**Kick-off: desktop hand exoskeleton**

University rehabilitation labs keep asking us for a servo-driven hand exoskeleton that they can program, show and take apart. Each lab will adapt it to its own study and later resize it for one hand, so changing finger sizes must not need new tooling. We deliver it working on a jointed right test hand that stands on a desk. It is lab equipment, not a medical device.

**What it must do**
- Close and open each finger by itself, swing the thumb toward the palm and bend it: six separate motions.
- Pull 5 N at the outer segment of each finger, 20 N for the four together, and 3 N at the thumb tip, in half-hour sessions of repeated strokes.
- Travel: 55° at the finger knuckles, at least 35° at the middle joints, 20° of thumb swing and 33° at the thumb's knuckle.
- Complete a stroke within 1 s.

**The hand it fits** (index to little)
- Knuckles 26, 22 and 21 mm apart across the hand.
- Knuckle to middle joint: 42, 46, 40 and 37 mm.
- Thumb: 33 mm between its last two joints, then 28 mm to the tip.

**Limits**
- Within 170 x 170 x 350 mm, standing with the hand open.
- At most 450 g for the exoskeleton and 800 g for everything.
- 7.4 V nominal (6 to 8.4 V), 15 W in normal use, from the labs' own supplies with a 5.5 x 2.1 mm plug. Programming by USB-C. One switch must cut all drives.
- Dry rooms, 10 to 35 °C. Service with hand tools.

**Business**
- 20 a year. This is a cheap product and cost matters a great deal.
- We have a small prototyping shop: lathe, mill, laser cutter, filament and resin printers, and an electronics bench. Outside suppliers cover sheet metal, moulding, casting, machining, circuit boards and catalogue hardware.

The designer's answer:

**What 5 N at a fingertip means at the knuckle**

I take the finger force at the middle of the outer segment, 16 mm beyond the middle joint. On the middle finger that is 5 × (46 + 16) = 310 N mm at the knuckle, and on the index 290 N mm. For the thumb, 3 N at the middle of its tip acts 50 mm from its knuckle: 149 N mm. A blocked finger also loads the parts with whatever the motor gives at stall, so strength follows stall and not the 5 N.

**Seven small servos**

The mass limit picks the motor. A standard-size hobby servo weighs about 50 g, so seven would take 350 of the 450 g. A micro serial-bus servo weighs 13 g, has a 12 x 23 mm case, reports its position and shares one data line. At 6 V it gives 0.23 N m at stall but only 0.075 N m rated, and that becomes the main compromise.

**Turning a finger about a point inside it**

A hinge beside each knuckle is the simple answer. Middle and ring knuckles are 22 mm apart and 17 mm wide, which leaves 5 mm. Two 3 mm hinge cheeks don't fit there.

So the linkage sits on the back of the hand and makes a remote centre. Two rockers with 18.9 mm arms and a long coupler form one parallelogram. The follower rocker, both couplers and a fin on the inner sleeve form a second, 21.5 mm long. The fin's lower pivot therefore stays 18.9 mm from the knuckle's axis and the sleeve turns about it. The upper coupler is hooked behind the fin and pushes a curved link, which bends the middle joint with the same motor.

When the finger is straight, two screw heads meet the long coupler's edge. That stops it from bending backward.

**From servo to rocker**

A servo with its shaft across the finger could drive the rocker directly, but it is 28 mm long over its spline and the fingers are 21 to 26 mm apart. The finger servos stand upright on the back plate instead. Their cranks turn square to the rockers, so each push rod has a ball end at both ends. The crank is 14.5 mm and the rocker's tail 24.7 mm. The rod is a 4.6 mm brass hexagon tapped M3 through, with screwed-in rod ends that set its length.

For the index, crank travel is 126° for about 67° at the knuckle and 45° at the middle joint. With the straight finger's levers kept throughout, mean crank torque at 5 N is at most (290 × 67 + 80 × 45) / 126 = 183 N mm. I estimate mid-stroke peaks of 198 to 222 N mm over the four fingers, before friction.

The index servo stands on a 3 mm riser, so that its rod end clears the middle finger's crank.

**The thumb on tendons**

A push rod that bends the thumb would have to cross its swing axis. Coated steel rope of 0.8 mm crosses it easily and leaves the motors on a plate at the wrist.

One pulley bends and straightens the thumb. Its drums have radii of 5.7 and 4.2 mm, in the ratio of the two tendon strokes, about 16 and 12 mm. A single pulley can't do the same for the swing: as the knuckle bends, both swing tendons must be taken in, by about 5 and 8 mm. Each therefore gets its own servo, which makes seven servos for six motions.

On the 5.7 mm drums the rated pull is 75 / 5.7 = 13 N and the stall pull 40 N; the extensor's smaller drum gives 230 / 4.2 = 55 N at stall. The flexor's lever at the knuckle is about 14.5 mm, so 149 N mm asks 10.3 N, or 59 N mm at the drum before friction. The ring's tendons share that load. The flexor's two sharp bends run in PTFE tube on an 8 mm radius.

**Printing 57 pieces, 20 times a year**

The product has 57 plastic pieces of our own, of 39 kinds. Moulds for 39 kinds make no sense at 20 a year, and a lab must be able to change finger sizes. All are filament-printed in PLA, which is stiff and stays well below its softening point at 35 °C. Aluminium sheet would suit the flattest links, but the drive rocker has raised hubs and the hooked coupler two levels.

Printing asks for flat links that lie on the bed, with load along the layers. Pivot holes are reamed: 3.0 mm where a screw's plain shank sits snug, 3.05 mm where a link turns on a screw. I estimate the highest pivot load at 71 N for a 5 N grip and 212 N at stall. On a 3 mm link and 3 mm shank that is 8 and 24 MPa. How the printed holes wear over half-hour sessions isn't shown and needs an endurance run before release.

The four rockers and couplers are the same for every finger. Sleeves, curved links, thumb ring and cap, back plate and test hand change with the hand. Brass pillars, spacers and the thumb's bush are turned.

**Power and leads**

Seven stalled servos draw 7 A. The jack feeds an 8 A fuse, then a switch that cuts every drive. A junction board gives each servo its own 1.1 A resettable fuse. This board and a bought controller with USB-C sit on a tray in the hollow pedestal. The controller itself needs 6 V and sits behind fuses and a switch, which leave it less when the supply is at 6 V. A small step-up converter on the junction board therefore feeds it 9 V. The servos' plugs fit the controller's socket too, but servos take 8.4 V at most, so that socket is marked 9 V. Three-wire leads enter through two grommets in 12 mm holes, which let a plug pass, and keep a loop of slack for drawing the tray out.

**Order of assembly and service**

The adapter and palm are screwed on from inside the pedestal. Then the fingers go in, each held by an M3 screw from the palm side. The pins of the finger and thumb joints are pressed into 3.0 mm holes and come out with a punch. Glue in either place would keep hand tools out. The back plate takes two M3 screws through the palm and two straps. Each finger's sleeves and links are joined on the bench and slid on, from little finger to index. No driver reaches the pivots of the middle and ring fingers' forks on the plate, so these forks slide in on dovetails with their links already bolted on, and an M2 screw locks each.

The wrist plate comes with its servos and pulleys fitted and takes four screws in its pocket. Then come the thumb, its tendons and the board tray. Screw clamps set the tendons, so they can be reset with hand tools.

**Check against the brief**

- Six separate motions: met, with one servo for each finger, two for the thumb's swing and one for its bend.
- 5 N per finger, and so 20 N for the four, in repeated strokes: missed. Even as a peak it is to be tested, with 222 of 230 N mm used before friction. The rated torque holds 75 / 222 × 5 = 1.7 N at the worst place. A stronger servo would cost mass and width, but the four finger servos must be replaced by ones rated for 222 N mm plus friction, about three times today's rating, that still turn 137° in 1 s. Whether they fit the back plate, where the middle and ring servos stand 0.7 mm apart, the 50 g still free, the 15 W and the 1.1 A fuses has to be worked out.
- 3 N at the thumb: to be tested. I estimate 50 N mm at most with all tendons taut. With the ring's tendons slack, a fully bent thumb would need about 100 N mm, above the rating.
- Travel: knuckles 57 to 69° against 55°, middle joints 43 to 52° against 35°. Met by layout, with the software limits to be found on each unit. The thumb's stops stand at exactly the 20° and 33° asked, so tolerances and the flexor's give can leave it short: they must move outward.
- Stroke within 1 s: unloaded, the longest finger sweep takes 137 / 600 = 0.23 s and the longest pulley travel 277 / 600 = 0.46 s. With 5 N on a finger it is missed by estimate: near 222 of 230 N mm a servo slows to about 600 × (1 - 222 / 230) = 21°/s. The stronger servos must keep to 1 s under that pull. To be tested under load.
- Size: about 150 x 150 x 310 of 170 x 170 x 350 mm, met without the clamping base, which must keep within the limits too.
- Mass: 400 g and 700 g by estimate, before the changes. The stronger servos and sprung push rods and tendons share the 50 g still free on the exoskeleton, and together with the clamping base the 100 g on everything. Whether that is enough has to be worked out. Weigh the first unit.
- Supply: 6 to 8.4 V, both connectors and the switch are met. The servos run from 4.8 V, which leaves 6 - 4.8 = 1.2 V for fuses, switch and leads, and the converter holds the controller at 9 V. 15 W is to be tested: an estimated 2 A at 7.4 V is 14.8 W.
- Hand sizes: met as drawn, with knuckles 26.2, 22.2 and 21.1 mm apart, fingers of 42, 46, 40 and 37 mm to the middle joint, and 33 and 28 mm on the thumb.
- Resizing without tooling: met, since every piece that changes with the hand is printed.
- Rooms up to 35 °C: to be tested, because servos that warm up in a half-hour session are fixed to PLA.
- Service with hand tools: met, also for the test hand, whose fingers unscrew from the palm and whose joint pins are driven out with a punch. Whether the pins stay tight in PLA through repeated strokes is to be tested.
- Cost: not costed. It must be added up, stronger servos included, before release.

Other weak spots: the post that guides the flexor gives about 0.05 mm per newton. The thumb's pose depends on four tendons without slack, and what keeps them taut as the post gives and the clamps settle is still to be designed. An outside pull of about 6.9 × 59 / 270 = 1.5 N at the fingers, or less between two feet, tips the pedestal over, so it must be held down for force tests. A knock is enough too, so the pedestal needs a base that clamps to the desk in all use. Four stalled fingers then load the two screws under the test hand with about 575 N each, which is to be tested. There is no brake or force sensor, and a blocked finger can press with an estimated 22 N at 6 V, and more at a higher voltage, until its servo cuts out or someone uses the switch. Stronger servos will press harder, so each push rod must be sprung to give way in both directions, a little above the load of a 5 N pull, and a switch on it must cut its servo before the spring reaches its end; that makes it thicker, and whether it fits between close neighbours has to be worked out. A stalled flexor alone presses the thumb's tip with about 3 × 230 / 59 = 12 N, so the thumb's tendons need such springs and switches too. None of the changes named here and in the check is in the model that follows yet, and it can't be released without them.

design.py (build123d, millimetres) builds the pieces and their assembly, and ends with product, the parts list, where each made piece names the folder of its shop programs. Its other words: bodies: what moves as one, the first standing still; joins: how the copies of a body hold; joints: a tree, each at 0 in the pose drawn; flexible: thin and springy; stops: copies that meet at the end of a range; loops: pins that close a linkage; couples: gears, screws, belts and cables; cables: drawn only; order: each copy with the way it comes from, and how far; show: about six seconds of the product at work; tube: a soft hose that may be pinched shut; yearly: how many are made in a year; spec: the ratings, loads, sizes and flows of such a product; drives: what moves each axis; tools: tool points with their payload. Part 1 of 3:

FILE: design.py
"""Seven-servo hand exoskeleton (right hand) on its jointed test hand and pedestal."""
import math
from collections import defaultdict, namedtuple

from build123d import *


# ---------------------------------------------------------------- sizes
GAP = 0.2  # between printed faces that slide
PIVOT_HOLE, PIVOT_SEAT = 3.05, 3  # where two links meet, one runs on the screw's plain shank, which sits snug in the other
TONGUE_HOLE, PIN_D, PIN_HOLE = 3.2, 3, 3  # the test hand's pins are pressed into the forks and come out with a punch
M2_HOLE, M3_HOLE, M2_PILOT, M2_INSERT_HOLE, INSERT_HOLE, SINK_D = 2.2, 3.4, 1.6, 3, 4, 6.8
CORE_D, LEAD_D = 0.8, 1.8

# Tendons: 7 x 19 stainless rope, nylon-coated. Wherever one slides, it bends over GUIDE_R
TENDON_D, TENDON_HOLE, GUIDE_R, BELL_ANGLE = 0.8, 1.8, 8, 30
TRUMPET_R = 3  # the spreading tendon leaves the thumb ring square to its hole, over a fully rounded mouth
LINER_D, LINER_BORE, LINER_RUN, LINER_FLARE = 2, 1, 1.5, 0.6  # PTFE tube in the flexor's two bends, flared at both ends
SHEATH_D, SHEATH_REACH = 3, 28  # PTFE tube in which the extensor crosses the thumb's knuckle
ANCHOR_HOLE, FERRULE_D, FERRULE_L, CLAMP_D, SMALL_CLAMP_D, CLAMP_L = 1.2, 2, 3, 6, 4, 4

# Servo: origin under the middle of the case, shaft along z
SERVO_W, SERVO_L, SERVO_H, SERVO_TOP = 12, 23, 21.2, 25.2
RATED_TORQUE, STALL_TORQUE = 0.075, 0.23  # N m at 6 V
FINGER_FORCE, THUMB_FORCE = 5, 3  # N at an outer sleeve, 20 for the four, and at the thumb cap
EAR_SPAN, EAR_PITCH, EAR_Z, EAR_T = 32, 28, 17, 1.6
SHAFT_Y, SPLINE_D, SPLINE_TOP, SPLINE_TEETH, LEAD_Z = 5.5, 3.9, 27.8, 20, 2
HUB_D, HUB_Z, HUB_RIM, HORN_SEAT = 5.6, 25.6, 0.4, 28.6
HORN_W, HORN_T, HORN_BEVEL = 5.4, 2.5, 0.8  # the crank arm is deeper in the middle than at its edges
CRANK_R, CRANK_TOP, CROSS_R, CROSS_T, CROSS_TOP = 14.5, 30, 10, 2, 29.1

# Pulley: origin on the face that meets the horn
PULLEY_D, PULLEY_T, PULLEY_CORE, PULLEY_BORE, PULLEY_FLANGE, WINDOW_R, PULLEY_SCREWS = 35, 10, 31, 4.4, 3, 11.5, (45, 225)
Drum = namedtuple("Drum", "r z anchors")  # the tendon's radius and plane, and the angles of the holes for its end
LARGE_DRUM, SMALL_DRUM, SLOT_W = Drum(5.7, 6.4, (220, 340)), Drum(4.2, 4.2, (90,)), 1.2  # in the ratio of the flexor's stroke to the extensor's
DOG_R, DOG_ANGLE, DOG_D, DOG_H, STOP_PEG_D = 15.5, 300, 3.8, 3.4, 5  # a dog meets a peg on the wrist plate at each end of its travel
HORN_ROOM_D, HORN_ROOM_H = 27, 3  # the pegs' tips are relieved where the cross horn passes them

# Pedestal and wrist adapter
COLUMN_FOOT, COLUMN_W, COLUMN_R, COLUMN_WALL, NECK_W = 58, 54, 8, 3, 50
FLARE_Z, SHOULDER_Z, ROOF_Z, COLUMN_H = 40, 89, 87, 92
FOOT_REACH, FOOT_W, FOOT_SLOPE = 59, 11, 33
FLANGE_W, FLANGE_T, FLANGE_PITCH = 47, 3, 30
UPRIGHT_T, UPRIGHT_TOP, TENON_W, TENON_Z, TENON_PITCH = 15, 115, 20, 101, 10
ROOM = COLUMN_W / 2 - COLUMN_WALL

# Electrics in the pedestal
TRAY_T, TRAY_SCREW_X, TRAY_WALL, TRAY_H, BOSS_H = 3, 19.5, (3.5, 6), 70, 3
BOARD_L, BOARD_T, BOARD_Z, BOARD_PITCH = 65, 1.6, 37, 58
CONTROLLER_W, CONTROLLER_PITCH, CONTROLLER_Y = 30, 23, 7.5
JUNCTION_W, JUNCTION_PITCH = 36, 29
SOCKETS = [(u, v) for v in (8, -8) for u in (-20, -13, -6, 1)]
SOCKET_TURNS = [0 if v > 0 else 180 for _, v in SOCKETS]  # the data pins of both rows face the board's middle
TERMINALS = [(22.5, 5.6), (22.5, -5.6)]
CONVERTER_SPOT = (11, -10.5)
SOCKET_H, PLUG_TOP = 7, 9.5
SWITCH_X, JACK_Y, PANEL_Z = 4, 9, 77
GROMMET_X, GROMMET_Z, GROMMET_HOLE, GROMMET_D, GROMMET_BORE = -11, 30, 12, 14, 6  # a plug passes the hole
LEAD_LOOP_Z, WIRE_LOOP_Z = 64, 30  # slack for drawing the tray out

# Wrist plate
WRIST_Y, WRIST_T = -51.6, 3
WRIST_OUTLINE = [(-70, 48), (9, 13.5), (24, 13.5), (70, 48), (70, 80), (20, 93.3), (-20, 93.3), (-70, 80)]
POCKET_W, POCKET_Z, POCKET_FLOOR, POCKET_PITCH = 30, 74, -33.6, 16
THUMB_SERVOS = [(-57.5, 63.4), (15.5, 29.3), (57.5, 63.4)]
SERVO_Y = WRIST_Y - EAR_Z - EAR_T
PULLEY_TURNS = (25, 30, 90)
LEDGE_Z, LEDGE_T, LEDGE_X, LEDGE_Y, LEDGE_RIB_X = 84, 5, 44, -40.5, 27.5
POST_X, POST_FOOT_X, POST_Y, POST_TOP = -32.2, -38, (-4, 14), 117
POST_WEB_Y, POST_WEB_Z = 2.5, 62  # a deep web under the ledge carries the post
# The post's arm, as sections (z, x0, x1, y0, y1): it lies along the heel of the hand
POST_ARM_ROWS = [(96, POST_FOOT_X, -20, 4, POST_Y[1]), (POST_TOP, -32, -16, 1, POST_Y[1]), (155, -23, -14.2, -16, -7)]
# Corners of the tendons' ways. The flexor's and the extensor's last lie in the plane of the half-swung thumb, so that swinging leaves their lengths alone
SPREADER_EYE = Vector(41, -36, 87)
FLEXOR_WAY = [Vector(-30.5, -34.7, 52), Vector(-15.8, -11.5, 150.5)]
EXTENSOR_WAY = [Vector(12, -36.9, 57.5), Vector(3, -46, 90.5)]

# The hand: x out of its back, y toward the little finger, z along it
HAND = Pos(0, 0, 107) * Rot(-4, -2, -6)
PLATE_X, PLATE_T, PLATE_SCREW_X, KNUCKLE_X = 22, 4.5, 0.5, 7.2
PLATE_OUTLINE = [(-40, 100), (-40, 58), (-21.5, 19.5), (27, 19.5), (39.5, 48), (46, 68), (46, 88)]
PLATE_EYE = Vector(19.5, -37, 80)  # the spreading tendon crosses the plate here
TAB_X, TAB_Y, TAB_T, TAB_Z = -2.2, PLATE_OUTLINE[0][0], 2.8, (76, 95.5)
FAR_TAB_Y, FAR_TAB_Z = (45.4, 49.4), 68  # on the little finger's side
STRAP_W, STRAP_T, STRAP_SLOT, STRAP_BAR, STRAP_RAIL = 13, 1, 1.5, 6, 1.8  # each strap passes a slot, turns round a bar and closes on itself
STRAP_EYE_W, STRAP_X, STRAP_LAP = STRAP_W + 1 + 2 * STRAP_RAIL, -5.6, 0.9
LOOP_Y = (TAB_Y + 3.1, TAB_Y + 4.9)  # the bar behind the thumb-side tab
HEEL = Pos(0, 38, 34) * Rot(-40, 0, 0)  # the heel strap's slot: y runs along the strap
PALM_ROWS = [(4, -8, 6, -21, 21, 3), (12, -11, 13, -26, 24, 3), (22, -12, 17, -30, 28, 3.5), (34, -11, 18, -33, 33, 4),
             (48, -9.5, 18.3, -35, 38, 4), (62, -7, 18.3, -36, 42, 4.5), (75, -5, 18.3, -36, 44, 5),
             (88, -5, 18.3, -36, 44, 5), (101, -4, 18, -36.7, 44, 5)]

# Fingers: origin in the knuckle. mid: the finger's axis above the knuckle's; back: the inner sleeve's back; boss, bow: the curved link's pivot and arch
Finger = namedtuple("Finger", "name y z fan pip tip mid back boss bow width depth corner finger_d servo servo_turn crank sweep")
INDEX = Finger("Index", -30.6, 106, 17, 42, 41.5, -1, 10.8, 16.5, 5.3, 22, 22, 4.3, 14.5, (-24.4, 49), 0, -29, -126)
MIDDLE = Finger("Middle", -4.4, 106.9, 4, 46, 51, 1, 11.5, 18, 6, 21, 22, 3.3, 15.5, (-4.4, 36), 0, -53, -112)
RING = Finger("Ring", 17.8, 104.6, -7, 40, 49.5, 1.5, 11.5, 18, 4.3, 19.5, 20.5, 4.8, 13.6, (8.3, 51.2), 0, 17, 137)
LITTLE = Finger("Little", 38.9, 96.1, -15, 37, 38.5, -0.5, 9.8, 14.5, 2.2, 18.4, 19, 5.8, 12.5, (28.9, 34.4), -34, 33, 105)
FINGERS = [INDEX, MIDDLE, RING, LITTLE]  # each runs through its sweep wherever the others stand
INDEX_RISER = 3  # under the index servo, whose rod end stands clear of the middle crank's sweep
PLATE_SCREWS = [(-12, 68), (28, 68)]  # through the test hand's palm, they set the remote centres on its knuckles
KNUCKLE_W, KNUCKLE_R, KNUCKLE_NECK, KNUCKLE_TENON = 17, 8.3, 10, 8
KNUCKLE_SCREW = Vector(-7.2, 0, -KNUCKLE_NECK - KNUCKLE_TENON / 2)  # its head's seat, sunk in the palm
TONGUE_W, PIP_R, JOINT_PLAY, JOINT_NOTCH = 6, 7, 0.4, 35
SLEEVE_WALL, SLEEVE_START, SLEEVE_L, END_RING, EAR_R, LUG_T = 1.8, 2.3, 32, 10.5, 4.6, 2.2
STUD_D, STUD_FLATS, KEYHOLE_ANGLE = 3.4, 2, 85  # the sleeves hook together only when folded so far
STUD_L, TIE_START, TIE_PROUD = 1.3, 2.8, (0.2, 0.6)  # behind the stud's way a tie closes each ear into a ring; it follows the finger's round

# Finger linkage in its plane (x, z). Two parallelograms carry the inner sleeve round the knuckle
REACH, ARM, SPAN, TIP = Vector(20, -8), Vector(15, 11.5), Vector(11, -4.4), Vector(12, 1.7)
FOLLOWER_ROOT, ROCKER_ROOT = REACH, REACH + SPAN
FOLLOWER_KNEE, ROCKER_TOP = FOLLOWER_ROOT + ARM, ROCKER_ROOT + ARM
FOLLOWER_TIP, FIN_LOW, FIN_HIGH = FOLLOWER_KNEE + TIP, ARM, ARM + TIP
ROCKER_TAIL = Vector(54, -21.3)
HOOK_END, HOOK_SEAT = Vector(17, 8), 0.4  # behind the fin
LINK_T, WIDE_T, HOOK_T, CURVED_T = 3, 4, 5, 2  # WIDE_T: follower and fin, which the two couplers load from opposite sides
LINK_W, ROCKER_W, KNEE_D, COUPLER_W = 6, 5.5, 8.6, 6.5
ROOT_EYE_D, ELBOW_R, HOOK_CROWN = 8.6, 12, 0.5  # the follower's eye in its fork; the hooked coupler's inside corner, and more wall outside its two pivots
WIDE_Y = WIDE_T - LINK_T / 2
FORK_NEAR, FORK_FAR = -1.5 * LINK_T - GAP, WIDE_Y + GAP + LINK_T
HOOK_Y, BOSS_Y = WIDE_Y + GAP + HOOK_T, WIDE_Y + GAP + WIDE_T
CURVED_Y = BOSS_Y + GAP + CURVED_T
FORK_FACE, FORK_TOP, FORK_TOE, FORK_FLARE = PLATE_X - KNUCKLE_X, -3.6, -26.3, 2
INNER_FORKS = (MIDDLE, RING)  # no driver reaches these on the plate, so they slide in with their links bolted on
DOVETAIL_H, DOVETAIL_LAND, DOVETAIL_UNDER, DOVETAIL_PLAY, FORK_SCREW, FORK_LUG_T = 2.6, 0.7, 1, 0.1, (8.6, -23), 2

# Push rods
BALL_D, BALL_W, EYE_D, EYE_W, NECK_END, SHANK_END = 8, 6, 12, 4.5, 8.8, 24  # the short-necked rod end of model cars
SPACER_D, SPACER_NOSE, SPACER_BORE, SPACER_T = 5, 4, 3.1, 1.2
PILLAR_AF, PILLAR_L, SHORT_PILLAR_L, STANDOFF_AF, STANDOFF_STUD = 4.6, 37, 34, 3, 4

# Thumb: origin in its root pivot, x out of its back, z along it
THUMB = HAND * Pos(-5.5, -29, 24) * Rot(25, -15, -93.5)
THUMB_SEAT, THUMB_SHOULDER, THUMB_SPLIT, THUMB_PIN_Z, THUMB_MCP, THUMB_IP, THUMB_TIP = 10, 10.5, 15, 22, 58.5, 33, 28
TIP_LEAN, TOOTH_H, TOOTH_FLANKS = 6, 3, (-0.6, -0.15)  # the flanks of a joint's stop tooth, in radii from its pin
THUMB_MCP_R, THUMB_IP_R, RING_BORE, RING_TURN, CAP_BORE = 10, 8, 18, 14, 17
BUSH_D, BUSH_BORE, BUSH_L = 5.5, 4.1, 14
ROOT_INSERT_L = 12  # the insert under the bush carries the whole tilting moment of thumb and tendons
RING_W, RING_H, RING_Z, RING_EYE, RING_LUG_T = 23, 12, 21.4, 16, 7.2
CAP_D, CAP_W, CAP_H, CAP_Z, RIB, RIB_H = 22.6, 21, 28.4, 2.6, 5, 23.8
# Levers at the knuckle and the last joint: the flexor's 14.5 and 17.5, the extensor's 15.5 to 11.5 and 10
GUIDE_W, GUIDE_Z = 6.5, (-17, 2)  # the ring's guide reaches down to the knuckle, so that the flexor's lever stays the same as the thumb bends
RING_GUIDE, SWING_GUIDE = [(-17, -7.5, z) for z in GUIDE_Z], [(-13, -13.5, z) for z in GUIDE_Z]
CAP_GUIDE = [(-17, -9.5, z) for z in (3, 9)]
RING_BACK_GUIDE, CAP_BACK_GUIDE = [(13, -2.5, -RING_H / 2), (11.4, -2.5, RING_H / 2)], [(10.4, 0, 0), (13.2, -0.6, RIB_H - CLAMP_L)]
THUMB_MID = THUMB * Pos(0, 0, THUMB_MCP)
THUMB_END = THUMB_MID * Pos(0, 0, THUMB_IP) * Rot(0, -TIP_LEAN, 0)
RING_AT, CAP_AT = THUMB_MID * Pos(0, 0, RING_Z) * Rot(0, 0, RING_TURN), THUMB_END * Pos(0, 0, CAP_Z)
SPREAD_LUG = (RING_AT * Pos(-RING_LUG_T / 2 - 1, RING_EYE, 0)).position
ROOT_ROWS = [(-11, -6, 3, -4.5, 4.5, 2.2), (-8, -9, 6, -7.3, 7.3, 2.4), (-3, -12, 8.5, -9.3, 9.7, 2.6), (3, -12.5, 10.3, -10.6, 11, 2.6),
             (THUMB_SHOULDER, -12.5, 12, -11.5, 11.5, 2.6)]
NECK_ROWS = [(THUMB_SHOULDER, -9, 10.6, -10, 10, 2.5), (THUMB_SPLIT, -9.5, 11.2, -10.3, 10.3, 2.5)]
METACARPAL_ROWS = [(THUMB_SPLIT, -10.3, 12.2, -11.1, 11.1, 2.5), (23, -11.5, 13, -11.5, 11.5, 2.5), (34, -14, 13.3, -12, 12, 2.5),
                   (46, -14.5, 13, -12, 12, 2.5), (58, -10.5, 10.5, -10.3, 10.3, 2.4), (70, -7, 7, -8, 8, 2.4)]
THUMB_SWING, THUMB_BENDS = 20, (33, 27)  # toward the palm; at its two joints, which share one pair of tendons
SLIP = 0.4  # play of sleeves, ring and cap on the test hand, and of the sleeves' studs
RING_FLAT, CAP_FLAT = 8.4, 7  # a thumb is wider than thick, which keeps ring and cap from turning; the ring passes the tip


# ---------------------------------------------------------------- features
def heading(v):
    return math.degrees(math.atan2(v.Y, v.X))


def point(frame, at=(0, 0, 0)):
    return (frame * Pos(at)).position


def way(frame, v):
    return point(frame, v) - point(frame)


def frame_of(f):
    """A finger's frame in the hand's."""
    return Pos(KNUCKLE_X, f.y, f.z) * Rot(f.fan, 0, 0)


def boss_of(f):
    return Vector(f.boss, f.pip + 4.8)


def side(y=0):
    """Sketch plane (x, z) at y; it extrudes toward -y."""
    return Plane.XZ.offset(-y)


def bar(a, b, width, mode=Mode.ADD):
    a, b = Vector(a), Vector(b)
    with Locations((a + b) / 2):
        SlotCenterToCenter((b - a).length, width, rotation=heading(b - a), mode=mode)


def discs(d, *centres, mode=Mode.ADD):
    with Locations(*centres):
        Circle(d / 2, mode=mode)


def holes(d, *centres):
    discs(d, *centres, mode=Mode.SUBTRACT)


def outline(*corners, mode=Mode.ADD):
    Polygon(*[tuple(c)[:2] for c in corners], align=None, mode=mode)


def taper(a, wide, b, narrow):
    across = (b - a).normalized().rotate(Axis.Z, 90) / 2
    outline(a + across * wide, a - across * wide, b - across * narrow, b + across * narrow)


def panel(u0, u1, v0, v1, r=0, mode=Mode.ADD):
    with Locations(((u0 + u1) / 2, (v0 + v1) / 2)):
        if r:
            RectangleRounded(abs(u1 - u0), abs(v1 - v0), r, mode=mode)
        else:
            Rectangle(abs(u1 - u0), abs(v1 - v0), mode=mode)


def corners_at(sketch, *points):
    return [sketch.vertices().sort_by_distance((*p, 0))[0] for p in points]


def block(x0, x1, y0, y1, z0, z1, mode=Mode.ADD):
    with Locations(((x0 + x1) / 2, (y0 + y1) / 2, (z0 + z1) / 2)):
        Box(abs(x1 - x0), abs(y1 - y0), abs(z1 - z0), mode=mode)


def peg(a, b, d, mode=Mode.ADD):
    a, b = Vector(a), Vector(b)
    with Locations(Plane((a + b) / 2, z_dir=b - a)):
        Cylinder(d / 2, (b - a).length, mode=mode)


def bore(a, b, d):
    peg(a, b, d, Mode.SUBTRACT)


def sink(at, into, d):
    """A 90 degree countersink or lead-in."""
    with Locations(Plane(at, z_dir=into)):
        Cone(d / 2, 0.5, d / 2 - 0.5, align=(Align.CENTER, Align.CENTER, Align.MIN), mode=Mode.SUBTRACT)


def tendon_way(*corners, d=TENDON_HOLE, inside=0):
    """The room of a guide, or a tube: straight runs between the corners, and a wide bend at each."""
    with BuildPart(mode=Mode.PRIVATE) as p:
        with BuildLine() as path:
            FilletPolyline(*corners, radius=GUIDE_R)
        with BuildSketch(Plane(corners[0], z_dir=corners[1] - corners[0])):
            Circle(d / 2)
            if inside:
                holes(inside, (0, 0))
        sweep(path=path.wire())
    return p.part


def lined_bend(before, corner, after):
    """The start, corner and end of a liner's seat."""
    back, on = (before - corner).normalized(), (after - corner).normalized()
    leg = GUIDE_R / math.tan(math.radians(back.get_angle(on) / 2)) + LINER_RUN
    return corner + leg * back, corner, corner + leg * on


def bell_mouth(at, into, d=TENDON_HOLE, radius=GUIDE_R, angle=BELL_ANGLE):
    """Flares the mouth of a tendon's hole."""
    turn = math.radians(angle)
    deep, rim = radius * math.sin(turn), d / 2 + radius * (1 - math.cos(turn))
    with BuildSketch(Plane(Plane(at, z_dir=into).location * Plane.XZ.location), mode=Mode.PRIVATE) as half:
        with BuildLine():
            Polyline((d / 2, deep), (0, deep), (0, 0), (rim, 0))
            TangentArc((d / 2, deep), (rim, 0), tangent=(0, -1))
        make_face()
    revolve(half.sketch, Axis(at, into), mode=Mode.SUBTRACT)


def collar(d, hole, length):
    with BuildPart() as p:
        with BuildSketch():
            Circle(d / 2)
            holes(hole, (0, 0))
        extrude(amount=length)
    return p.part


def ovals(rows):
    """Sections (z, x0, x1, y0, y1, fullness) of a limb; fullness 2 is an ellipse."""
    faces = []
    for z, x0, x1, y0, y1, n in rows:
        points = []
        for k in range(24):
            c, s = math.cos(k * math.pi / 12), math.sin(k * math.pi / 12)
            r = (abs(c) ** n + abs(s) ** n) ** (-1 / n)
            points.append(((x0 + x1 - (x1 - x0) * r * s) / 2, (y0 + y1 + (y1 - y0) * r * c) / 2, z))
        faces.append(Face(Wire([Edge.make_spline([Vector(p) for p in points], periodic=True, parameters=list(range(25)))])))
    return faces


def joint_end(x, z, r, way, fork):
    """Ends a digit's segment round its pin as a fork or a tongue, with room to bend. way: 1 at its top, -1 at its bottom."""
    shoulder = z - way * 25 * math.tan(math.radians(JOINT_NOTCH))
    with BuildSketch(side()) as waste:
        outline((x, z), (x - 25, shoulder), (x - 25, z + way * 25), (x + 25, z + way * 25), (x + 25, shoulder))
        holes(2 * r, (x, z))
    extrude(waste.sketch, 20, both=True, mode=Mode.SUBTRACT)
    room = 2 * (r + JOINT_PLAY)
    if fork:
        bore((x, -TONGUE_W / 2 - GAP, z), (x, TONGUE_W / 2 + GAP, z), room)
    else:
        for s in (1, -1):
            bore((x, s * TONGUE_W / 2, z), (x, s * 20, z), room)
    bore((x, -20, z), (x, 20, z), PIN_HOLE if fork else TONGUE_HOLE)


def stop_tooth(z, r, lean=0):  # on a thumb joint's tongue
    with BuildSketch(side()) as tooth:
        with Locations(Pos(0, z) * Rot(0, 0, lean)):
            panel(*[r * flank for flank in TOOTH_FLANKS], r / 2, r + TOOTH_H, 0.5)
    extrude(tooth.sketch, TONGUE_W / 2, both=True)


def stop_pocket(r, bend):  # in the fork: its ends meet the tooth with the joint straight and fully bent
    straight, bent = (r * flank for flank in TOOTH_FLANKS)
    with BuildSketch(side()) as pocket:
        outline((straight, 2 * r), (straight, 0), *[Vector(bent, z).rotate(Axis.Z, -bend) for z in (0, 2 * r)])
        Circle(math.hypot(straight, r + TOOTH_H) + GAP, mode=Mode.INTERSECT)
    extrude(pocket.sketch, TONGUE_W / 2 + GAP, both=True, mode=Mode.SUBTRACT)


# ---------------------------------------------------------------- pedestal
def make_pedestal():
    with BuildPart() as p:
        for z, w in ((0, COLUMN_FOOT), (FLARE_Z, COLUMN_W)):
            with BuildSketch(Plane.XY.offset(z)):
                RectangleRounded(w, w, COLUMN_R)
        loft(ruled=True)
        column = p.part
        for turn in range(0, 360, 90):  # splayed feet
            with BuildSketch(Plane(Rot(0, 0, turn) * Pos(FOOT_REACH, 0, 0) * Rot(0, FOOT_SLOPE - 90, 0))):
                panel(-26, 0, -FOOT_W / 2, FOOT_W / 2, 4)
            extrude(amount=45)
        split(bisect_by=Plane.XY)
        fillet([e for e in p.edges() if 0.5 < (e @ 0.5).Z < 25 and min(abs((e @ 0.5).X), abs((e @ 0.5).Y)) < FOOT_W
                and column.distance_to(e @ 0.5) < 0.01], 4)
        with BuildSketch(Plane.XY.offset(FLARE_Z)):
            RectangleRounded(COLUMN_W, COLUMN_W, COLUMN_R)
        extrude(amount=SHOULDER_Z - FLARE_Z)
        fillet(p.edges().group_by(Axis.Z)[-1], 1.8)
        with BuildSketch(Plane.XY.offset(SHOULDER_Z)):
            RectangleRounded(NECK_W, NECK_W, 6.5)
        extrude(amount=COLUMN_H - SHOULDER_Z)
        fillet(p.edges().group_by(Axis.Z)[-1], 2)
        with BuildSketch():  # room for the boards
            RectangleRounded(2 * ROOM, 2 * ROOM, COLUMN_R - COLUMN_WALL)
        extrude(amount=ROOF_Z, mode=Mode.SUBTRACT)
        for s in (1, -1):
            block(s * (TRAY_SCREW_X - 3.6), s * ROOM, -4, 4, TRAY_T, TRAY_T + 8)
            bore((s * TRAY_SCREW_X, 0, TRAY_T), (s * TRAY_SCREW_X, 0, TRAY_T + 8), INSERT_HOLE)
            bore((GROMMET_X, s * (ROOM - 2), GROMMET_Z), (GROMMET_X, s * COLUMN_W, GROMMET_Z), GROMMET_HOLE)
            bore((GROMMET_X, s * COLUMN_W / 2, GROMMET_Z), (GROMMET_X, s * COLUMN_FOOT / 2, GROMMET_Z), GROMMET_D + 1)
            bore((0, s * TENON_PITCH / 2, ROOF_Z), (0, s * TENON_PITCH / 2, COLUMN_H), M3_HOLE)
        block(-12.5, 12.5, -ROOM, 3 - ROOM, POCKET_Z - 12.5, ROOF_Z)  # pad behind the wrist plate
        with BuildSketch(side(3 - ROOM)):
            with Locations((0, POCKET_Z)), GridLocations(POCKET_PITCH, POCKET_PITCH, 2, 2):
                Circle(INSERT_HOLE / 2)
        extrude(amount=10, mode=Mode.SUBTRACT)
        with BuildSketch(Plane.XY.offset(ROOF_Z)):
            with GridLocations(FLANGE_PITCH, FLANGE_PITCH, 2, 2):
                Circle(M3_HOLE / 2)
        extrude(amount=10, mode=Mode.SUBTRACT)
        with BuildSketch(side(ROOM - 1)):  # rocker switch, USB-C plug and 5.5 x 2.1 jack in the far walls
            with Locations((SWITCH_X, PANEL_Z)):
                Rectangle(19.2, 12.9)
            panel(8.5, 16, BOARD_Z + 6, BOARD_Z + 19, 2)
        extrude(amount=-8, mode=Mode.SUBTRACT)
        block(SWITCH_X - 12.5, SWITCH_X + 12.5, ROOM, ROOM + 1, PANEL_Z - 5, PANEL_Z + 5, Mode.SUBTRACT)  # 2 mm of wall for the switch's clips
        bore((-ROOM, JACK_Y, PANEL_Z), (-COLUMN_W, JACK_Y, PANEL_Z), 8.2)
    return p.part


def make_board_tray():  # closes the pedestal and carries both boards
    with BuildPart() as p:
        with BuildSketch():
            RectangleRounded(2 * ROOM - 3 * GAP, 2 * ROOM - 3 * GAP, COLUMN_R - COLUMN_WALL)
            holes(M3_HOLE, (TRAY_SCREW_X, 0), (-TRAY_SCREW_X, 0))
        extrude(amount=TRAY_T)
        chamfer(p.faces().sort_by(Axis.Z)[-1].outer_wire().edges(), 0.5)
        for s in (1, -1):
            sink((s * TRAY_SCREW_X, 0, 0), (0, 0, 1), SINK_D)
        block(*TRAY_WALL, -JUNCTION_W / 2, CONTROLLER_Y + CONTROLLER_W / 2, TRAY_T, TRAY_H)
        for x, way, y, pitch in ((TRAY_WALL[0], -1, 0, JUNCTION_PITCH), (TRAY_WALL[1], 1, CONTROLLER_Y, CONTROLLER_PITCH)):
            for spot in GridLocations(pitch, BOARD_PITCH, 2, 2).local_locations:
                at = (y + spot.position.X, BOARD_Z + spot.position.Y)
                peg((x, *at), (x + way * BOSS_H, *at), 5)
                bore((x - way * 3, *at), (x + way * BOSS_H, *at), M2_PILOT)
    return p.part


def make_wrist_adapter():
    top = COLUMN_H + FLANGE_T
    with BuildPart() as p:
        with BuildSketch(Plane.XY.offset(COLUMN_H)):
            RectangleRounded(FLANGE_W, FLANGE_W, 5)
            with GridLocations(FLANGE_PITCH, FLANGE_PITCH, 2, 2):
                Circle(INSERT_HOLE / 2, mode=Mode.SUBTRACT)
        extrude(amount=FLANGE_T)
        with BuildSketch(side()) as upright:
            panel(-UPRIGHT_T / 2, UPRIGHT_T / 2, top, UPRIGHT_TOP)
            panel(-10, 10, COLUMN_H, top)
            fillet(corners_at(upright, (-UPRIGHT_T / 2, top), (UPRIGHT_T / 2, top)), 1)
        extrude(amount=FLANGE_W / 2, both=True)
        with BuildSketch(Plane.YZ) as seat:
            panel(-TENON_W / 2, TENON_W / 2, TENON_Z, UPRIGHT_TOP)
            panel(-17.5, 17.5, UPRIGHT_TOP - 2.4, UPRIGHT_TOP)
            chamfer(corners_at(seat, (-TENON_W / 2, UPRIGHT_TOP), (TENON_W / 2, UPRIGHT_TOP)), 0.6)
        extrude(amount=10, both=True, mode=Mode.SUBTRACT)
        for s in (1, -1):
            block(0, UPRIGHT_T / 2 + 1, s * TENON_W / 2, s * (TENON_W / 2 + 2), top, UPRIGHT_TOP - 2.4)  # beads beside the tenon
            bore((0, s * TENON_PITCH / 2, COLUMN_H), (0, s * TENON_PITCH / 2, TENON_Z), M3_HOLE)
    return p.part


def make_junction_board():  # fuse, buffer and eight bus sockets
    with BuildPart() as p:
        with BuildSketch():
            Rectangle(BOARD_L, JUNCTION_W)
            with GridLocations(BOARD_PITCH, JUNCTION_PITCH, 2, 2):
                Circle(1.35, mode=Mode.SUBTRACT)
        extrude(amount=BOARD_T)
    return p.part


# ---------------------------------------------------------------- test hand
def make_palm():
    """In the pedestal's frame, upright on its wrist tenon."""
    with BuildPart() as p:
        loft([HAND * section for section in ovals(PALM_ROWS)])
        with Locations(HAND):  # seat of the back plate
            block(PLATE_X - PLATE_T, 30, -50, 50, 0, 110, Mode.SUBTRACT)
            block(-20, 30, -50, LOOP_Y[1] + STRAP_T + 0.1, TAB_Z[0] - 0.5, 110, Mode.SUBTRACT)  # and of its strap
            for y, z in PLATE_SCREWS:
                bore((PLATE_X, y, z), (PLATE_SCREW_X, y, z), M3_HOLE)
                bore((PLATE_SCREW_X, y, z), (-20, y, z), 6.5)
        with BuildSketch(Plane(HAND * side().location)):  # the back falls away toward the wrist
            outline((3, 2), (25, 2), (25, 24), (18.5, 21), (8, 13))
        extrude(amount=35, both=True, mode=Mode.SUBTRACT)
        block(-30, 30, -40, 40, TENON_Z, UPRIGHT_TOP + GAP, Mode.SUBTRACT)
        block(-UPRIGHT_T / 2, 16.5, GAP - TENON_W / 2, TENON_W / 2 - GAP, TENON_Z, 119)
        for y in (-5.5, 4):  # two ribs from the tenon up to the back of the hand
            block(0, 15.5, y, y + 2.5, 119, 129)
        for x, half, high in ((16.5, 9.4, 8.7), (19, 6.5, 8.3)):
            with BuildSketch(Plane.YZ.offset(x)):
                with Locations((0, TENON_Z + 9)):
                    RectangleRounded(2 * half, 2 * high, 0.75 * half)
        loft()
        bore((19, 0, 108), (18, 0, 108), 7.5)  # the wrist pin's end, in its recess
        peg((18, 0, 108), (19.2, 0, 108), 5)
        fillet(p.faces().sort_by_distance((21, 0, 108))[0].edges(), 0.8)
        for s in (1, -1):
            bore((0, s * TENON_PITCH / 2, TENON_Z), (0, s * TENON_PITCH / 2, TENON_Z + 8), INSERT_HOLE)
        for f in FINGERS:  # seats and sockets of the knuckles
            with Locations(HAND * frame_of(f)):
                block(-20, 20, -9.5 if f is LITTLE else -13.5, 13.5, -KNUCKLE_NECK, 20, Mode.SUBTRACT)
                half = KNUCKLE_TENON / 2 + 0.1
                block(-half, half, -half, half, -KNUCKLE_NECK - KNUCKLE_TENON - 0.5, 0, Mode.SUBTRACT)
                bore((0, 0, KNUCKLE_SCREW.Z), KNUCKLE_SCREW, M3_HOLE)
                bore(KNUCKLE_SCREW, KNUCKLE_SCREW - Vector(12, 0, 0), 6.5)
        with BuildSketch(Plane(THUMB * side(14).location)) as hollow:  # in which the thumb swings
            outline((30, -14), (-THUMB_SEAT - GAP, -14), (-THUMB_SEAT - GAP, 9), (-16.5, 32), (-16.5, 50), (30, 50))
            fillet(corners_at(hollow, (-THUMB_SEAT - GAP, -14)), 6)
        extrude(amount=50, mode=Mode.SUBTRACT)
        with Locations(THUMB):
            peg((-THUMB_SEAT - GAP, 0, 0), (-THUMB_SEAT - 10, 0, 0), 12)
            bore((-THUMB_SEAT, 0, 0), (-THUMB_SEAT - ROOT_INSERT_L - 2.5, 0, 0), 5)
        with BuildSketch(Plane(HAND * Plane.YZ.location)):  # scoop between thumb and index
            with Locations((-40, 52)):
                Ellipse(7, 24)
        extrude(amount=20, both=True, mode=Mode.SUBTRACT)
    return p.part


def make_knuckle():  # apart from the palm so that its pin can go in
    with BuildPart() as p:
        with BuildSketch(Plane.XY.offset(-KNUCKLE_NECK)):
            Rectangle(KNUCKLE_TENON, KNUCKLE_TENON)
        extrude(amount=-KNUCKLE_TENON)
        chamfer(p.edges().group_by(Axis.Z)[0], 0.6)
        with BuildSketch(Plane.XY.offset(-KNUCKLE_NECK)):
            RectangleRounded(2 * KNUCKLE_R + GAP, KNUCKLE_W, 3.5)
        extrude(amount=2 * KNUCKLE_NECK)
        joint_end(0, 0, KNUCKLE_R, 1, fork=True)
        bore((-KNUCKLE_TENON / 2, 0, KNUCKLE_SCREW.Z), (KNUCKLE_TENON / 2, 0, KNUCKLE_SCREW.Z), INSERT_HOLE)
    return p.part


def inner_phalanx(f):
    half, back = f.width / 2 - SLEEVE_WALL - 0.4, f.back - SLEEVE_WALL - 0.5
    end = min(half - 0.5, 7)
    with BuildPart() as p:
        loft(ovals([(-9, -8.6, min(back, 8.6), -half, half, 2.8), (f.pip / 2, f.mid - 8.2, min(back, f.mid + 8), 0.2 - half, half - 0.2, 2.5),
                    (f.pip + 8, f.mid - 7.2, f.mid + 7.2, -end, end, 2.4)]))
        joint_end(0, 0, KNUCKLE_R, -1, fork=False)
        joint_end(f.mid, f.pip, PIP_R, 1, fork=True)
    return p.part


def outer_phalanx(f):  # the undriven last joint, which the sleeve keeps straight, is left solid
    """Origin in the middle joint."""
    r, end_r = f.finger_d / 2, f.finger_d / 3
    with BuildPart() as p:
        for z, x, radius in ((-8, 0, r), (SLEEVE_L - 4, 0, r), (f.tip, 1.4, end_r)):
            with BuildSketch(Plane((x, 0, z), x_dir=(-1, 0, 0))):
                Circle(radius)
        loft(ruled=True)
        fillet(p.edges().sort_by(Axis.Z)[-1], 3.5)
        full = [size / 2 - SLEEVE_WALL - SLIP / 2 for size in (f.depth, f.width)]
        for z, radii in ((-3, [r - 0.5] * 2), (1, full), (4.5, full), (7, [r - 1] * 2)):  # the last knuckle fills the sleeve's end ring
            with BuildSketch(Plane.XY.offset(SLEEVE_L - END_RING + z)):
                RectangleRounded(2 * radii[0], 2 * radii[1], min(radii) - 0.5)
        loft(ruled=True)
        with BuildSketch(side()):  # the nail
            outline((r, f.tip - 16), (r + 3, f.tip - 16), (r + 3, f.tip + 1), (end_r - 0.4, f.tip + 1), (r - 1.1, f.tip - 14))
        extrude(amount=r, both=True, mode=Mode.SUBTRACT)
        block(r - 1.5, f.depth, -TONGUE_W / 2, TONGUE_W / 2, SLEEVE_L - 3.5, SLEEVE_L + (1.5 if f.tip > 45 else -1), Mode.SUBTRACT)  # slot of the last joint
        joint_end(0, 0, PIP_R, -1, fork=False)
    return p.part


def make_thumb_root():
    with BuildPart() as p:
        loft(ovals(ROOT_ROWS))
        loft(ovals(NECK_ROWS))
        block(-20, -THUMB_SEAT, -20, 20, -20, 20, Mode.SUBTRACT)
        with BuildSketch(side()):
            panel(-5, 10.5, THUMB_SPLIT - 3, THUMB_PIN_Z + 5, 2.5)
            holes(TONGUE_HOLE, (0, THUMB_PIN_Z))
        extrude(amount=TONGUE_W / 2, both=True)
        bore((-20, 0, 0), (20, 0, 0), BUSH_D + GAP)
        bore((BUSH_L - THUMB_SEAT - 2 * GAP, 0, 0), (20, 0, 0), 7.5)
        for y, z in ((7.2, 5.6), (7.4, 2)):  # mouths of the test hand's own cord ways, which end blind
            bore((4, y, z), (20, y, z), 2.4)
        bore((4, 2, -15), (4, 2, -5.5), 3.6)
    return p.part


def make_thumb_bush():  # the root's screw tightens on it and leaves the thumb free
    return collar(BUSH_D, BUSH_BORE, BUSH_L)


def make_thumb_metacarpal():
    with BuildPart() as p:
        loft(ovals(METACARPAL_ROWS))
        block(-5.1, 20, -TONGUE_W / 2 - 0.1, TONGUE_W / 2 + 0.1, 0, THUMB_PIN_Z + 5.5, Mode.SUBTRACT)
        bore((0, -20, THUMB_PIN_Z), (0, 20, THUMB_PIN_Z), PIN_HOLE)
        joint_end(0, THUMB_MCP, THUMB_MCP_R, 1, fork=False)
        with BuildSketch(side()):  # the back runs on into the tongue
            outline((5, THUMB_MCP - 9), (11.6, THUMB_MCP - 9), (THUMB_MCP_R - 0.1, THUMB_MCP), (5, THUMB_MCP))
        extrude(amount=TONGUE_W / 2, both=True)
        for s in (1, -1):  # notches beside the root's tongue
            with BuildSketch(side(s * (TONGUE_W / 2 + 1.5))):
                outline((7.5, THUMB_PIN_Z + 3.5), (14, THUMB_PIN_Z + 7), (14, THUMB_SPLIT - 4))
            extrude(amount=-s * 10, mode=Mode.SUBTRACT)
        stop_tooth(THUMB_MCP, THUMB_MCP_R)
    return p.part


def make_thumb_phalanx():
    with BuildPart() as p:
        with BuildSketch(Plane.YZ):
            outline((0, -11), (-10.5, -11), (-10.5, 5), (-RING_BORE / 2, RING_Z - RING_H / 2), (-RING_BORE / 2, 23), (-7.8, 27), (-7.8, 42), (0, 42))
        revolve(axis=Axis.Z)
        with Locations(THUMB_MID.inverse() * RING_AT):
            for s in (1, -1):
                block(s * RING_FLAT, s * 15, -15, 15, -RING_H / 2, RING_H, Mode.SUBTRACT)
        joint_end(0, 0, THUMB_MCP_R, -1, fork=True)
        stop_pocket(THUMB_MCP_R, THUMB_BENDS[0])
        for s in (1, -1):
            bore((0, s * 8.8, 0), (0, s * 15, 0), 5.5)
        joint_end(0, THUMB_IP, THUMB_IP_R, 1, fork=False)
        stop_tooth(THUMB_IP, THUMB_IP_R, TIP_LEAN)
    return p.part


def make_thumb_tip():
    with BuildPart() as p:
        with BuildSketch(Plane.YZ) as half:
            outline((0, -9), (-CAP_BORE / 2, -9), (-CAP_BORE / 2, THUMB_TIP), (0, THUMB_TIP))
            fillet(half.vertices().group_by(Axis.X)[0], 6)
        revolve(axis=Axis.Z)
        for s in (1, -1):
            block(s * CAP_FLAT, s * 15, -15, 15, -10, THUMB_TIP, Mode.SUBTRACT)
        joint_end(0, 0, THUMB_IP_R, -1, fork=True)
        block(-CAP_FLAT, CAP_FLAT, -TONGUE_W / 2 - GAP, TONGUE_W / 2 + GAP, 0, 6, Mode.SUBTRACT)
        stop_pocket(THUMB_IP_R, THUMB_BENDS[1])
    return p.part


# ---------------------------------------------------------------- finger module
def fork_bracket(near, far):
    """Two cheeks for the rockers with their flared feet, in a finger's frame: what lies between y = near and far."""
    with BuildPart() as p:
        with BuildSketch(side(far)) as cheek:
            outline((FORK_FACE, FORK_TOP), (FORK_FACE, FORK_TOE), (FORK_FACE + 1.5, -23.6), (28, -15.9), ROCKER_ROOT + Vector(0, -3.5), (33.6, -10), (27.5, FORK_TOP))
            fillet(corners_at(cheek, (FORK_FACE + 1.5, -23.6)), 4)
            discs(7.4, ROCKER_ROOT)
            holes(PIVOT_SEAT, FOLLOWER_ROOT, ROCKER_ROOT)
        extrude(amount=far - near)
        with BuildSketch():
            panel(FORK_FACE, 40, FORK_NEAR + LINK_T, FORK_FAR - LINK_T)
            panel(FORK_FACE, 40, FORK_NEAR, -15, 1.9)
            panel(FORK_FACE, 40, FORK_FAR, 15, 1.9)
        extrude(amount=-30, mode=Mode.SUBTRACT)
    return p.part


def dovetail(play=0):
    foot = FORK_FACE - DOVETAIL_H
    flank = [(foot - play, 0), (foot + DOVETAIL_LAND, 0), (FORK_FACE - DOVETAIL_LAND, DOVETAIL_UNDER), (FORK_FACE, DOVETAIL_UNDER)]
    outline(*[(x, FORK_NEAR - play + under) for x, under in flank], *[(x, FORK_FAR + play - under) for x, under in reversed(flank)])


def make_fork():
    with BuildPart() as p:
        with BuildSketch(Plane.XY.offset(FORK_TOE)):
            dovetail()
        extrude(amount=FORK_TOP - FORK_TOE)
        chamfer(p.edges().group_by(Axis.Z)[0].sort_by(Axis.X)[:3], 0.4)
        add(fork_bracket(FORK_NEAR, FORK_FAR))
        with BuildSketch(Plane.YZ.offset(FORK_FACE)):  # lug for the screw that locks it
            y, z = FORK_SCREW
            panel(FORK_FAR - 2.5, y + 2.4, z - 3, z + 3, 2)
            holes(M2_HOLE, FORK_SCREW)
        extrude(amount=FORK_LUG_T)
    return p.part


def make_back_plate():
    under = PLATE_X - PLATE_T
    top_edge = [(frame_of(f) * Pos(0, y, -3.4)).position for f in reversed(FINGERS) for y in (7.2, -7.2)]
    with BuildPart() as p:
        with BuildSketch(Plane.YZ.offset(under)):
            outline(*PLATE_OUTLINE, *[(v.Y, v.Z) for v in top_edge])
        extrude(amount=PLATE_T)
        chamfer(p.edges().group_by(Axis.X)[0], 0.6)  # on the skin side
        with BuildSketch(Plane(servo_seat(INDEX))):
            panel(-SERVO_W / 2, 2.5, -SERVO_L / 2, SERVO_L / 2)
            bar((0, -EAR_PITCH / 2), (0, EAR_PITCH / 2), 6.4)
        extrude(amount=-INDEX_RISER)
        with BuildSketch(side(TAB_Y + TAB_T)) as tab:
            low, top = TAB_Z
            outline((TAB_X, low), (under, low), (under, 68), (under + 2.5, 68), (under + 2.5, 100), (under, 100), (under, top), (TAB_X, top))
            fillet(corners_at(tab, (under, low)), 7.9)
            fillet(corners_at(tab, (under, top)), 4.4)
        extrude(amount=TAB_T)
        over_bar, inside = TAB_X + STRAP_BAR, TAB_Y + TAB_T
        with BuildSketch(Plane.XY.offset(low)):  # loop for the palm strap behind the tab
            outline((TAB_X, inside), (over_bar + 7, inside), (over_bar, LOOP_Y[1]), (TAB_X, LOOP_Y[1]))
        extrude(amount=STRAP_EYE_W)
        with BuildSketch(Plane.XY.offset(low + STRAP_RAIL)):
            skin = LOOP_Y[0] - STRAP_SLOT
            outline((TAB_X, skin), (over_bar + 1, skin), (over_bar + 5, skin + 4), (over_bar, skin + 4), (over_bar, LOOP_Y[0]), (TAB_X, LOOP_Y[0]))
        extrude(amount=STRAP_W + 1, mode=Mode.SUBTRACT)
        with BuildSketch(Plane.XY.offset(FAR_TAB_Z)):  # slotted tab for its other end
            near, far = FAR_TAB_Y
            outline((TAB_X, near), (under - 2, near), (under, near - 2), (PLATE_X - 0.5, near - 2), (PLATE_X - 0.5, near + 1), (under + 1, far), (TAB_X, far))
        extrude(amount=STRAP_EYE_W)
        block(over_bar, over_bar + STRAP_SLOT, near, far, FAR_TAB_Z + STRAP_RAIL, FAR_TAB_Z + STRAP_EYE_W - STRAP_RAIL, Mode.SUBTRACT)
        with BuildSketch(Plane(HEEL * Plane.YZ.offset(under).location)):  # slotted ear for the heel strap
            panel(-10, STRAP_SLOT + PLATE_T, -STRAP_EYE_W / 2, STRAP_EYE_W / 2, 3)
            panel(0, STRAP_SLOT, -(STRAP_W + 1) / 2, (STRAP_W + 1) / 2, mode=Mode.SUBTRACT)
        extrude(amount=PLATE_T)
        for f in FINGERS:
            with Locations(frame_of(f)):
                add(fork_bracket(FORK_NEAR - FORK_FLARE, FORK_NEAR - GAP if f in INNER_FORKS else FORK_FAR + FORK_FLARE))
            if f in INNER_FORKS:
                with BuildSketch(Plane(frame_of(f)).offset(FORK_TOE)):
                    dovetail(DOVETAIL_PLAY)
                extrude(amount=-FORK_TOE, mode=Mode.SUBTRACT)
                bore(*[point(frame_of(f), (FORK_FACE - deep, *FORK_SCREW)) for deep in (0, PLATE_T)], M2_INSERT_HOLE)
            with Locations(servo_seat(f)):  # inserts for the standoffs
                for s in (1, -1):
                    ends = (0, s * EAR_PITCH / 2, 0), (0, s * EAR_PITCH / 2, -PLATE_T)
                    peg(*ends, 2 * M2_INSERT_HOLE + GAP)
                    bore(*ends, M2_INSERT_HOLE)
        for y, z in PLATE_SCREWS:
            bore((under, y, z), (PLATE_X - 0.8, y, z), INSERT_HOLE)
        with BuildSketch(Plane.XY.offset(PLATE_EYE.Z)):  # gusset behind the tendon's way
            outline((under + 1, inside), (under + 1, inside + 3), (under, inside + 3), (under - 3, inside))
        extrude(amount=6, both=True)
        to_thumb = (point(HAND.inverse(), SPREAD_LUG) - PLATE_EYE).normalized()
        add(tendon_way(point(HAND.inverse(), SPREADER_EYE), PLATE_EYE, PLATE_EYE + 15 * to_thumb), mode=Mode.SUBTRACT)
        bell_mouth(PLATE_EYE + 11 * to_thumb, -to_thumb)
    return p.part


def servo_seat(f):
    return Pos(PLATE_X + INDEX_RISER * (f is INDEX), *f.servo) * Rot(f.servo_turn, 0, 0) * Plane((0, 0, 0), x_dir=(0, -1, 0), z_dir=(1, 0, 0)).location


def make_drive_rocker():
    with BuildPart() as p:
        with BuildSketch():
            with BuildLine():
                edge = ThreePointArc(ROCKER_TOP + Vector(2.6, 0), (51.8, -10), ROCKER_TAIL + Vector(3.1, 2.2))
                Polyline(edge @ 1, ROCKER_TAIL + Vector(-1.4, -3.6), ROCKER_ROOT + Vector(-1, -2.4), ROCKER_TOP, edge @ 0)
            make_face()
            bar(ROCKER_ROOT, ROCKER_TOP, ROCKER_W)
        extrude(amount=LINK_T)
        with BuildSketch(Plane.XY.offset(LINK_T)):  # hubs
            discs(LINK_W, ROCKER_TOP)
            discs(COUPLER_W, ROCKER_ROOT)
            discs(7.8, ROCKER_TAIL)
        extrude(amount=-WIDE_T)
        chamfer(p.faces().group_by(Axis.Z)[0].sort_by(Axis.X)[-1].edges(), 0.8)  # room for the rod end to tilt
        with Locations(ROCKER_ROOT, ROCKER_TAIL):
            Hole(PIVOT_HOLE / 2)
        with Locations(ROCKER_TOP):
            Hole(PIVOT_SEAT / 2)
    return p.part


def make_follower_rocker():
    with BuildPart() as p:
        with BuildSketch():
            bar(FOLLOWER_ROOT, FOLLOWER_KNEE, LINK_W)
            bar(FOLLOWER_KNEE, FOLLOWER_TIP, ROCKER_W)
            discs(KNEE_D, FOLLOWER_KNEE)  # behind the long coupler the knee carries the finger's whole moment
            discs(ROOT_EYE_D, FOLLOWER_ROOT)
            for end in (FOLLOWER_ROOT, FOLLOWER_TIP):
                taper(FOLLOWER_KNEE, KNEE_D - 0.1, end, LINK_W - 1)
            holes(PIVOT_HOLE, FOLLOWER_ROOT, FOLLOWER_TIP)
            holes(PIVOT_SEAT, FOLLOWER_KNEE)
        extrude(amount=WIDE_T)
    return p.part


def make_long_coupler():  # two screw heads meet its edge when the finger is straight: the stop against bending back
    with BuildPart() as p:
        with BuildSketch():
            bar(FIN_LOW, ROCKER_TOP, COUPLER_W)
            holes(PIVOT_HOLE, FIN_LOW, FOLLOWER_KNEE, ROCKER_TOP)
        extrude(amount=LINK_T)
    return p.part

def make_hooked_coupler():
    with BuildPart() as p:
        with BuildSketch() as shank:
            bar(FOLLOWER_TIP + Vector(HOOK_CROWN, 0), FIN_HIGH, LINK_W)
        extrude(amount=HOOK_T)
        with BuildSketch(Plane.XY.offset(HOOK_T)) as hook:
            add(shank.sketch_local)
            bar(FIN_HIGH, HOOK_END, LINK_W)
            fillet(corners_at(hook.sketch_local, (FIN_HIGH.X, FIN_HIGH.Y - LINK_W / 2)), ELBOW_R)
            elbow = FIN_HIGH + Vector(0, HOOK_CROWN)
            discs(LINK_W, elbow)
            for end in (FOLLOWER_TIP, HOOK_END):
                taper(elbow, LINK_W - 0.1, end, LINK_W - 1)
            discs(8, HOOK_END)
        extrude(amount=-WIDE_T)
        with Locations(FOLLOWER_TIP, FIN_HIGH, HOOK_END):
            Hole(PIVOT_SEAT / 2)
        seat = HOOK_END + Vector(0, 0, HOOK_T - HOOK_SEAT)
        bore(HOOK_END + Vector(0, 0, HOOK_T), seat, SINK_D)
        sink(seat, (0, 0, -1), SINK_D)
    return p.part


def curved_link(f):
    with BuildPart() as p:
        with BuildSketch():
            with BuildLine(mode=Mode.PRIVATE):
                bow = SagittaArc(HOOK_END, boss_of(f), -f.bow)
            SlotArc(bow, LINK_W)
            holes(PIVOT_HOLE, HOOK_END, boss_of(f))
        extrude(amount=CURVED_T)
    return p.part


def inner_sleeve(f):
    half, edge, corner = f.width / 2, f.mid - 4, min(f.corner + 2, 6.5)
    with BuildPart() as p:
        with BuildSketch():
            panel(-20, f.back, -half, half, corner)
            panel(-25, f.back - SLEEVE_WALL, SLEEVE_WALL - half, half - SLEEVE_WALL, corner - SLEEVE_WALL, Mode.SUBTRACT)
        extrude(amount=f.pip + 2 * EAR_R)
        with BuildSketch(side()):
            outline((f.back + 1, 4), (f.back - 1, 4), (edge, 22), (edge, f.pip), (f.mid + 3, f.pip), (f.mid + 6.5, f.pip - 3.5), (f.back + 1, f.pip - 3.5))
            discs(2 * EAR_R, (f.mid, f.pip))
            with Locations(Pos(f.mid, f.pip) * Rot(0, 0, KEYHOLE_ANGLE)):  # keyhole for the outer sleeve's stud
                Circle((STUD_D + SLIP) / 2, mode=Mode.SUBTRACT)
                Rectangle(STUD_FLATS + SLIP, 2 * EAR_R, align=(Align.CENTER, Align.MIN), mode=Mode.SUBTRACT)
        extrude(amount=half + 1, both=True, mode=Mode.INTERSECT)
        with BuildPart():  # ties across the keyholes' mouths
            with BuildSketch(Plane((f.mid, 0, f.pip), x_dir=(1, 0, 0))):
                inside, floor = half - SLEEVE_WALL, half - STUD_L - GAP / 2
                outline((-TIE_START, inside - TIE_PROUD[0]), (-TIE_START, floor), (-EAR_R, floor), (-EAR_R, inside - TIE_PROUD[1]))
            extrude(amount=EAR_R, both=True)
            peg((f.mid, 0, f.pip), (f.mid, half, f.pip), 2 * EAR_R, Mode.INTERSECT)
            mirror(about=Plane.XZ)
        with BuildSketch(side(WIDE_Y)) as fin:
            outline((f.back - 1, 5), (f.back, 5), FIN_HIGH + Vector(1, -3.5), FIN_HIGH + Vector(0, 3.65), (16, 16.8), (f.back, 22), (f.back, 24), (f.back - 1, 24))
            fillet(corners_at(fin, (16, 16.8)), 7)
            discs(7.4, FIN_HIGH)
            holes(PIVOT_HOLE, FIN_HIGH)
            holes(PIVOT_SEAT, FIN_LOW)
        extrude(amount=WIDE_T)
        for x, out, top in ((f.back - 0.3, 1, 24.4), (f.back + 1.2, -0.1, 20.6)):  # flared root of the fin
            with BuildSketch(Plane.YZ.offset(x)):
                panel(-LINK_T / 2 - out, WIDE_Y + out, 19, top)
        loft()
        sink((FIN_LOW.X, WIDE_Y, FIN_LOW.Y), (0, -1, 0), SINK_D)
    return p.part


def outer_sleeve(f):
    """Origin in the middle joint."""
    half, back = f.width / 2, f.depth / 2
    boss = boss_of(f) - Vector(f.mid, f.pip)
    with BuildPart() as p:
        with BuildSketch(Plane.XY.offset(SLEEVE_START)) as section:
            Rectangle(f.depth, f.width)
            fillet(section.vertices().group_by(Axis.X)[-1], f.corner)
            fillet(section.vertices().group_by(Axis.X)[0], 8)
        extrude(amount=SLEEVE_L - SLEEVE_START)
        fillet(p.edges().group_by(Axis.Z)[-1], 0.7)
        for x, w, top in ((back - 3, min(half - 0.8, BOSS_Y + 2.5), 14.5), (back + 1.5, BOSS_Y - 0.1, 9.5)):  # blend under the cross boss
            with BuildSketch(Plane.YZ.offset(x)):
                panel(-w, w, SLEEVE_START, top)
        loft()
        with BuildSketch():
            add(section.sketch_local)
            offset(amount=-SLEEVE_WALL)
        extrude(amount=SLEEVE_L, mode=Mode.SUBTRACT)
        fillet(p.faces().sort_by(Axis.Z)[-1].inner_wires()[0].edges(), 0.3)
        with BuildSketch(side()) as opening:  # open on the palm side below the end ring
            outline((-15, 0), (-2, 0), (-2, SLEEVE_L - END_RING - 2.5), (-7, SLEEVE_L - END_RING - GAP), (-15, SLEEVE_L - END_RING - GAP))
            fillet(corners_at(opening, (-2, SLEEVE_L - END_RING - 2.5)), 5)
            discs(2 * EAR_R + 3 * GAP, (0, 0))
        extrude(amount=half, both=True, mode=Mode.SUBTRACT)
        for s in (1, -1):  # side lugs
            with BuildSketch(side(s * half)):
                panel(-3.8, 3.8, -3, 8, 2.8)
            extrude(amount=-s * (LUG_T + GAP))
            fillet(p.faces().sort_by(Axis.Y)[-1 if s > 0 else 0].edges(), 1.2)
            with BuildSketch(Plane.YZ):  # each runs out into the wall
                outline((s * half, 8.5), (s * (half + 3), 8.5), (s * (half + 3), 4))
            extrude(amount=5, both=True, mode=Mode.SUBTRACT)
            with BuildSketch(side(s * half)):
                discs(2 * EAR_R + 3 * GAP, (0, 0))
                panel(-5, 5, -5, SLEEVE_START)
            extrude(amount=-s * GAP, mode=Mode.SUBTRACT)
            with BuildSketch(side(s * (half + GAP))):  # hinge stud
                Circle(STUD_D / 2)
                Rectangle(STUD_FLATS, 2 * STUD_D, mode=Mode.INTERSECT)
            extrude(amount=s * (STUD_L + GAP))
        with BuildSketch(side()) as ramp:  # cross boss
            outline((back - 1.6, SLEEVE_START), (boss.X, SLEEVE_START), boss + Vector(0, 3), (back + 2.5, 9), (back, 12), (back - 1.6, 13.5))
            fillet(corners_at(ramp, (back + 2.5, 9)), 3)
            discs(6.4, boss)
            holes(PIVOT_HOLE, boss)
        extrude(amount=BOSS_Y, both=True)
    return p.part


def pillar(length):
    with BuildPart() as p:
        with BuildSketch():
            RegularPolygon(PILLAR_AF / 2, 6, major_radius=False)
            holes(3, (0, 0))  # M3 through
        extrude(amount=length)
    return p.part


def make_ball_spacer():  # a cone, so that the rod end's race tilts past the ball's face
    with BuildPart() as p:
        Cone(SPACER_D / 2, SPACER_NOSE / 2, SPACER_T, align=(Align.CENTER, Align.CENTER, Align.MIN))
        Hole(SPACER_BORE / 2)
    return p.part


def make_rod_pillar(): return pillar(PILLAR_L)
def make_short_rod_pillar(): return pillar(SHORT_PILLAR_L)  # clears the necks of the index and ring fingers' rod ends
def make_index_inner_phalanx(): return inner_phalanx(INDEX)
def make_middle_inner_phalanx(): return inner_phalanx(MIDDLE)
def make_ring_inner_phalanx(): return inner_phalanx(RING)
def make_little_inner_phalanx(): return inner_phalanx(LITTLE)
def make_index_outer_phalanx(): return outer_phalanx(INDEX)
def make_middle_outer_phalanx(): return outer_phalanx(MIDDLE)
def make_ring_outer_phalanx(): return outer_phalanx(RING)
def make_little_outer_phalanx(): return outer_phalanx(LITTLE)
def make_index_inner_sleeve(): return inner_sleeve(INDEX)
def make_middle_inner_sleeve(): return inner_sleeve(MIDDLE)
def make_ring_inner_sleeve(): return inner_sleeve(RING)
def make_little_inner_sleeve(): return inner_sleeve(LITTLE)
def make_index_outer_sleeve(): return outer_sleeve(INDEX)
def make_middle_outer_sleeve(): return outer_sleeve(MIDDLE)
def make_ring_outer_sleeve(): return outer_sleeve(RING)
def make_little_outer_sleeve(): return outer_sleeve(LITTLE)
def make_index_curved_link(): return curved_link(INDEX)
def make_middle_curved_link(): return curved_link(MIDDLE)
def make_ring_curved_link(): return curved_link(RING)
def make_little_curved_link(): return curved_link(LITTLE)


# ---------------------------------------------------------------- thumb module
def pulley_frame(k):
    x, z = THUMB_SERVOS[k]
    return Plane((x, SERVO_Y + CROSS_TOP, z + SHAFT_Y), x_dir=(-1, 0, 0), z_dir=(0, 1, 0)).location * Rot(0, 0, PULLEY_TURNS[k])


def on_pulley(k, r, angle, z):
    return point(pulley_frame(k) * Rot(0, 0, angle), (r, 0, z))


def leaving_angle(k, drum, winds, toward):
    """Where a tendon leaves its drum. winds: 1 if the pulley winds it in by turning forward, else -1."""
    aim = point(pulley_frame(k).inverse(), toward)
    return heading(aim) + winds * math.degrees(math.acos(drum.r / math.hypot(aim.X, aim.Y)))


def leaving(k, drum, winds, toward):
    """Where it comes out of the slot."""
    ahead = math.degrees(math.acos(2 * drum.r / PULLEY_CORE))
    return on_pulley(k, PULLEY_CORE / 2, leaving_angle(k, drum, winds, toward) - winds * ahead, drum.z)


def posed(eye, swing, bend):
    """Where an eye of the ring goes as the thumb swings and its knuckle bends."""
    return point(THUMB * Rot(swing, 0, 0) * Pos(0, 0, THUMB_MCP) * Rot(0, -bend, 0) * THUMB_MID.inverse(), eye)


def wound_in(guide, eye, moved):
    """Degrees that a large drum winds in as an eye moves toward a guide."""
    return round(math.degrees(((eye - guide).length - (moved - guide).length) / LARGE_DRUM.r))


SWING_LUG, FLEXOR_MOUTH, EXTENSOR_MOUTH = (point(RING_AT, guide[0]) for guide in (SWING_GUIDE, RING_GUIDE, RING_BACK_GUIDE))
FLEXOR_BENDS = [lined_bend(leaving(1, LARGE_DRUM, -1, FLEXOR_WAY[0]), *FLEXOR_WAY), lined_bend(*FLEXOR_WAY, posed(FLEXOR_MOUTH, THUMB_SWING / 2, 0))]
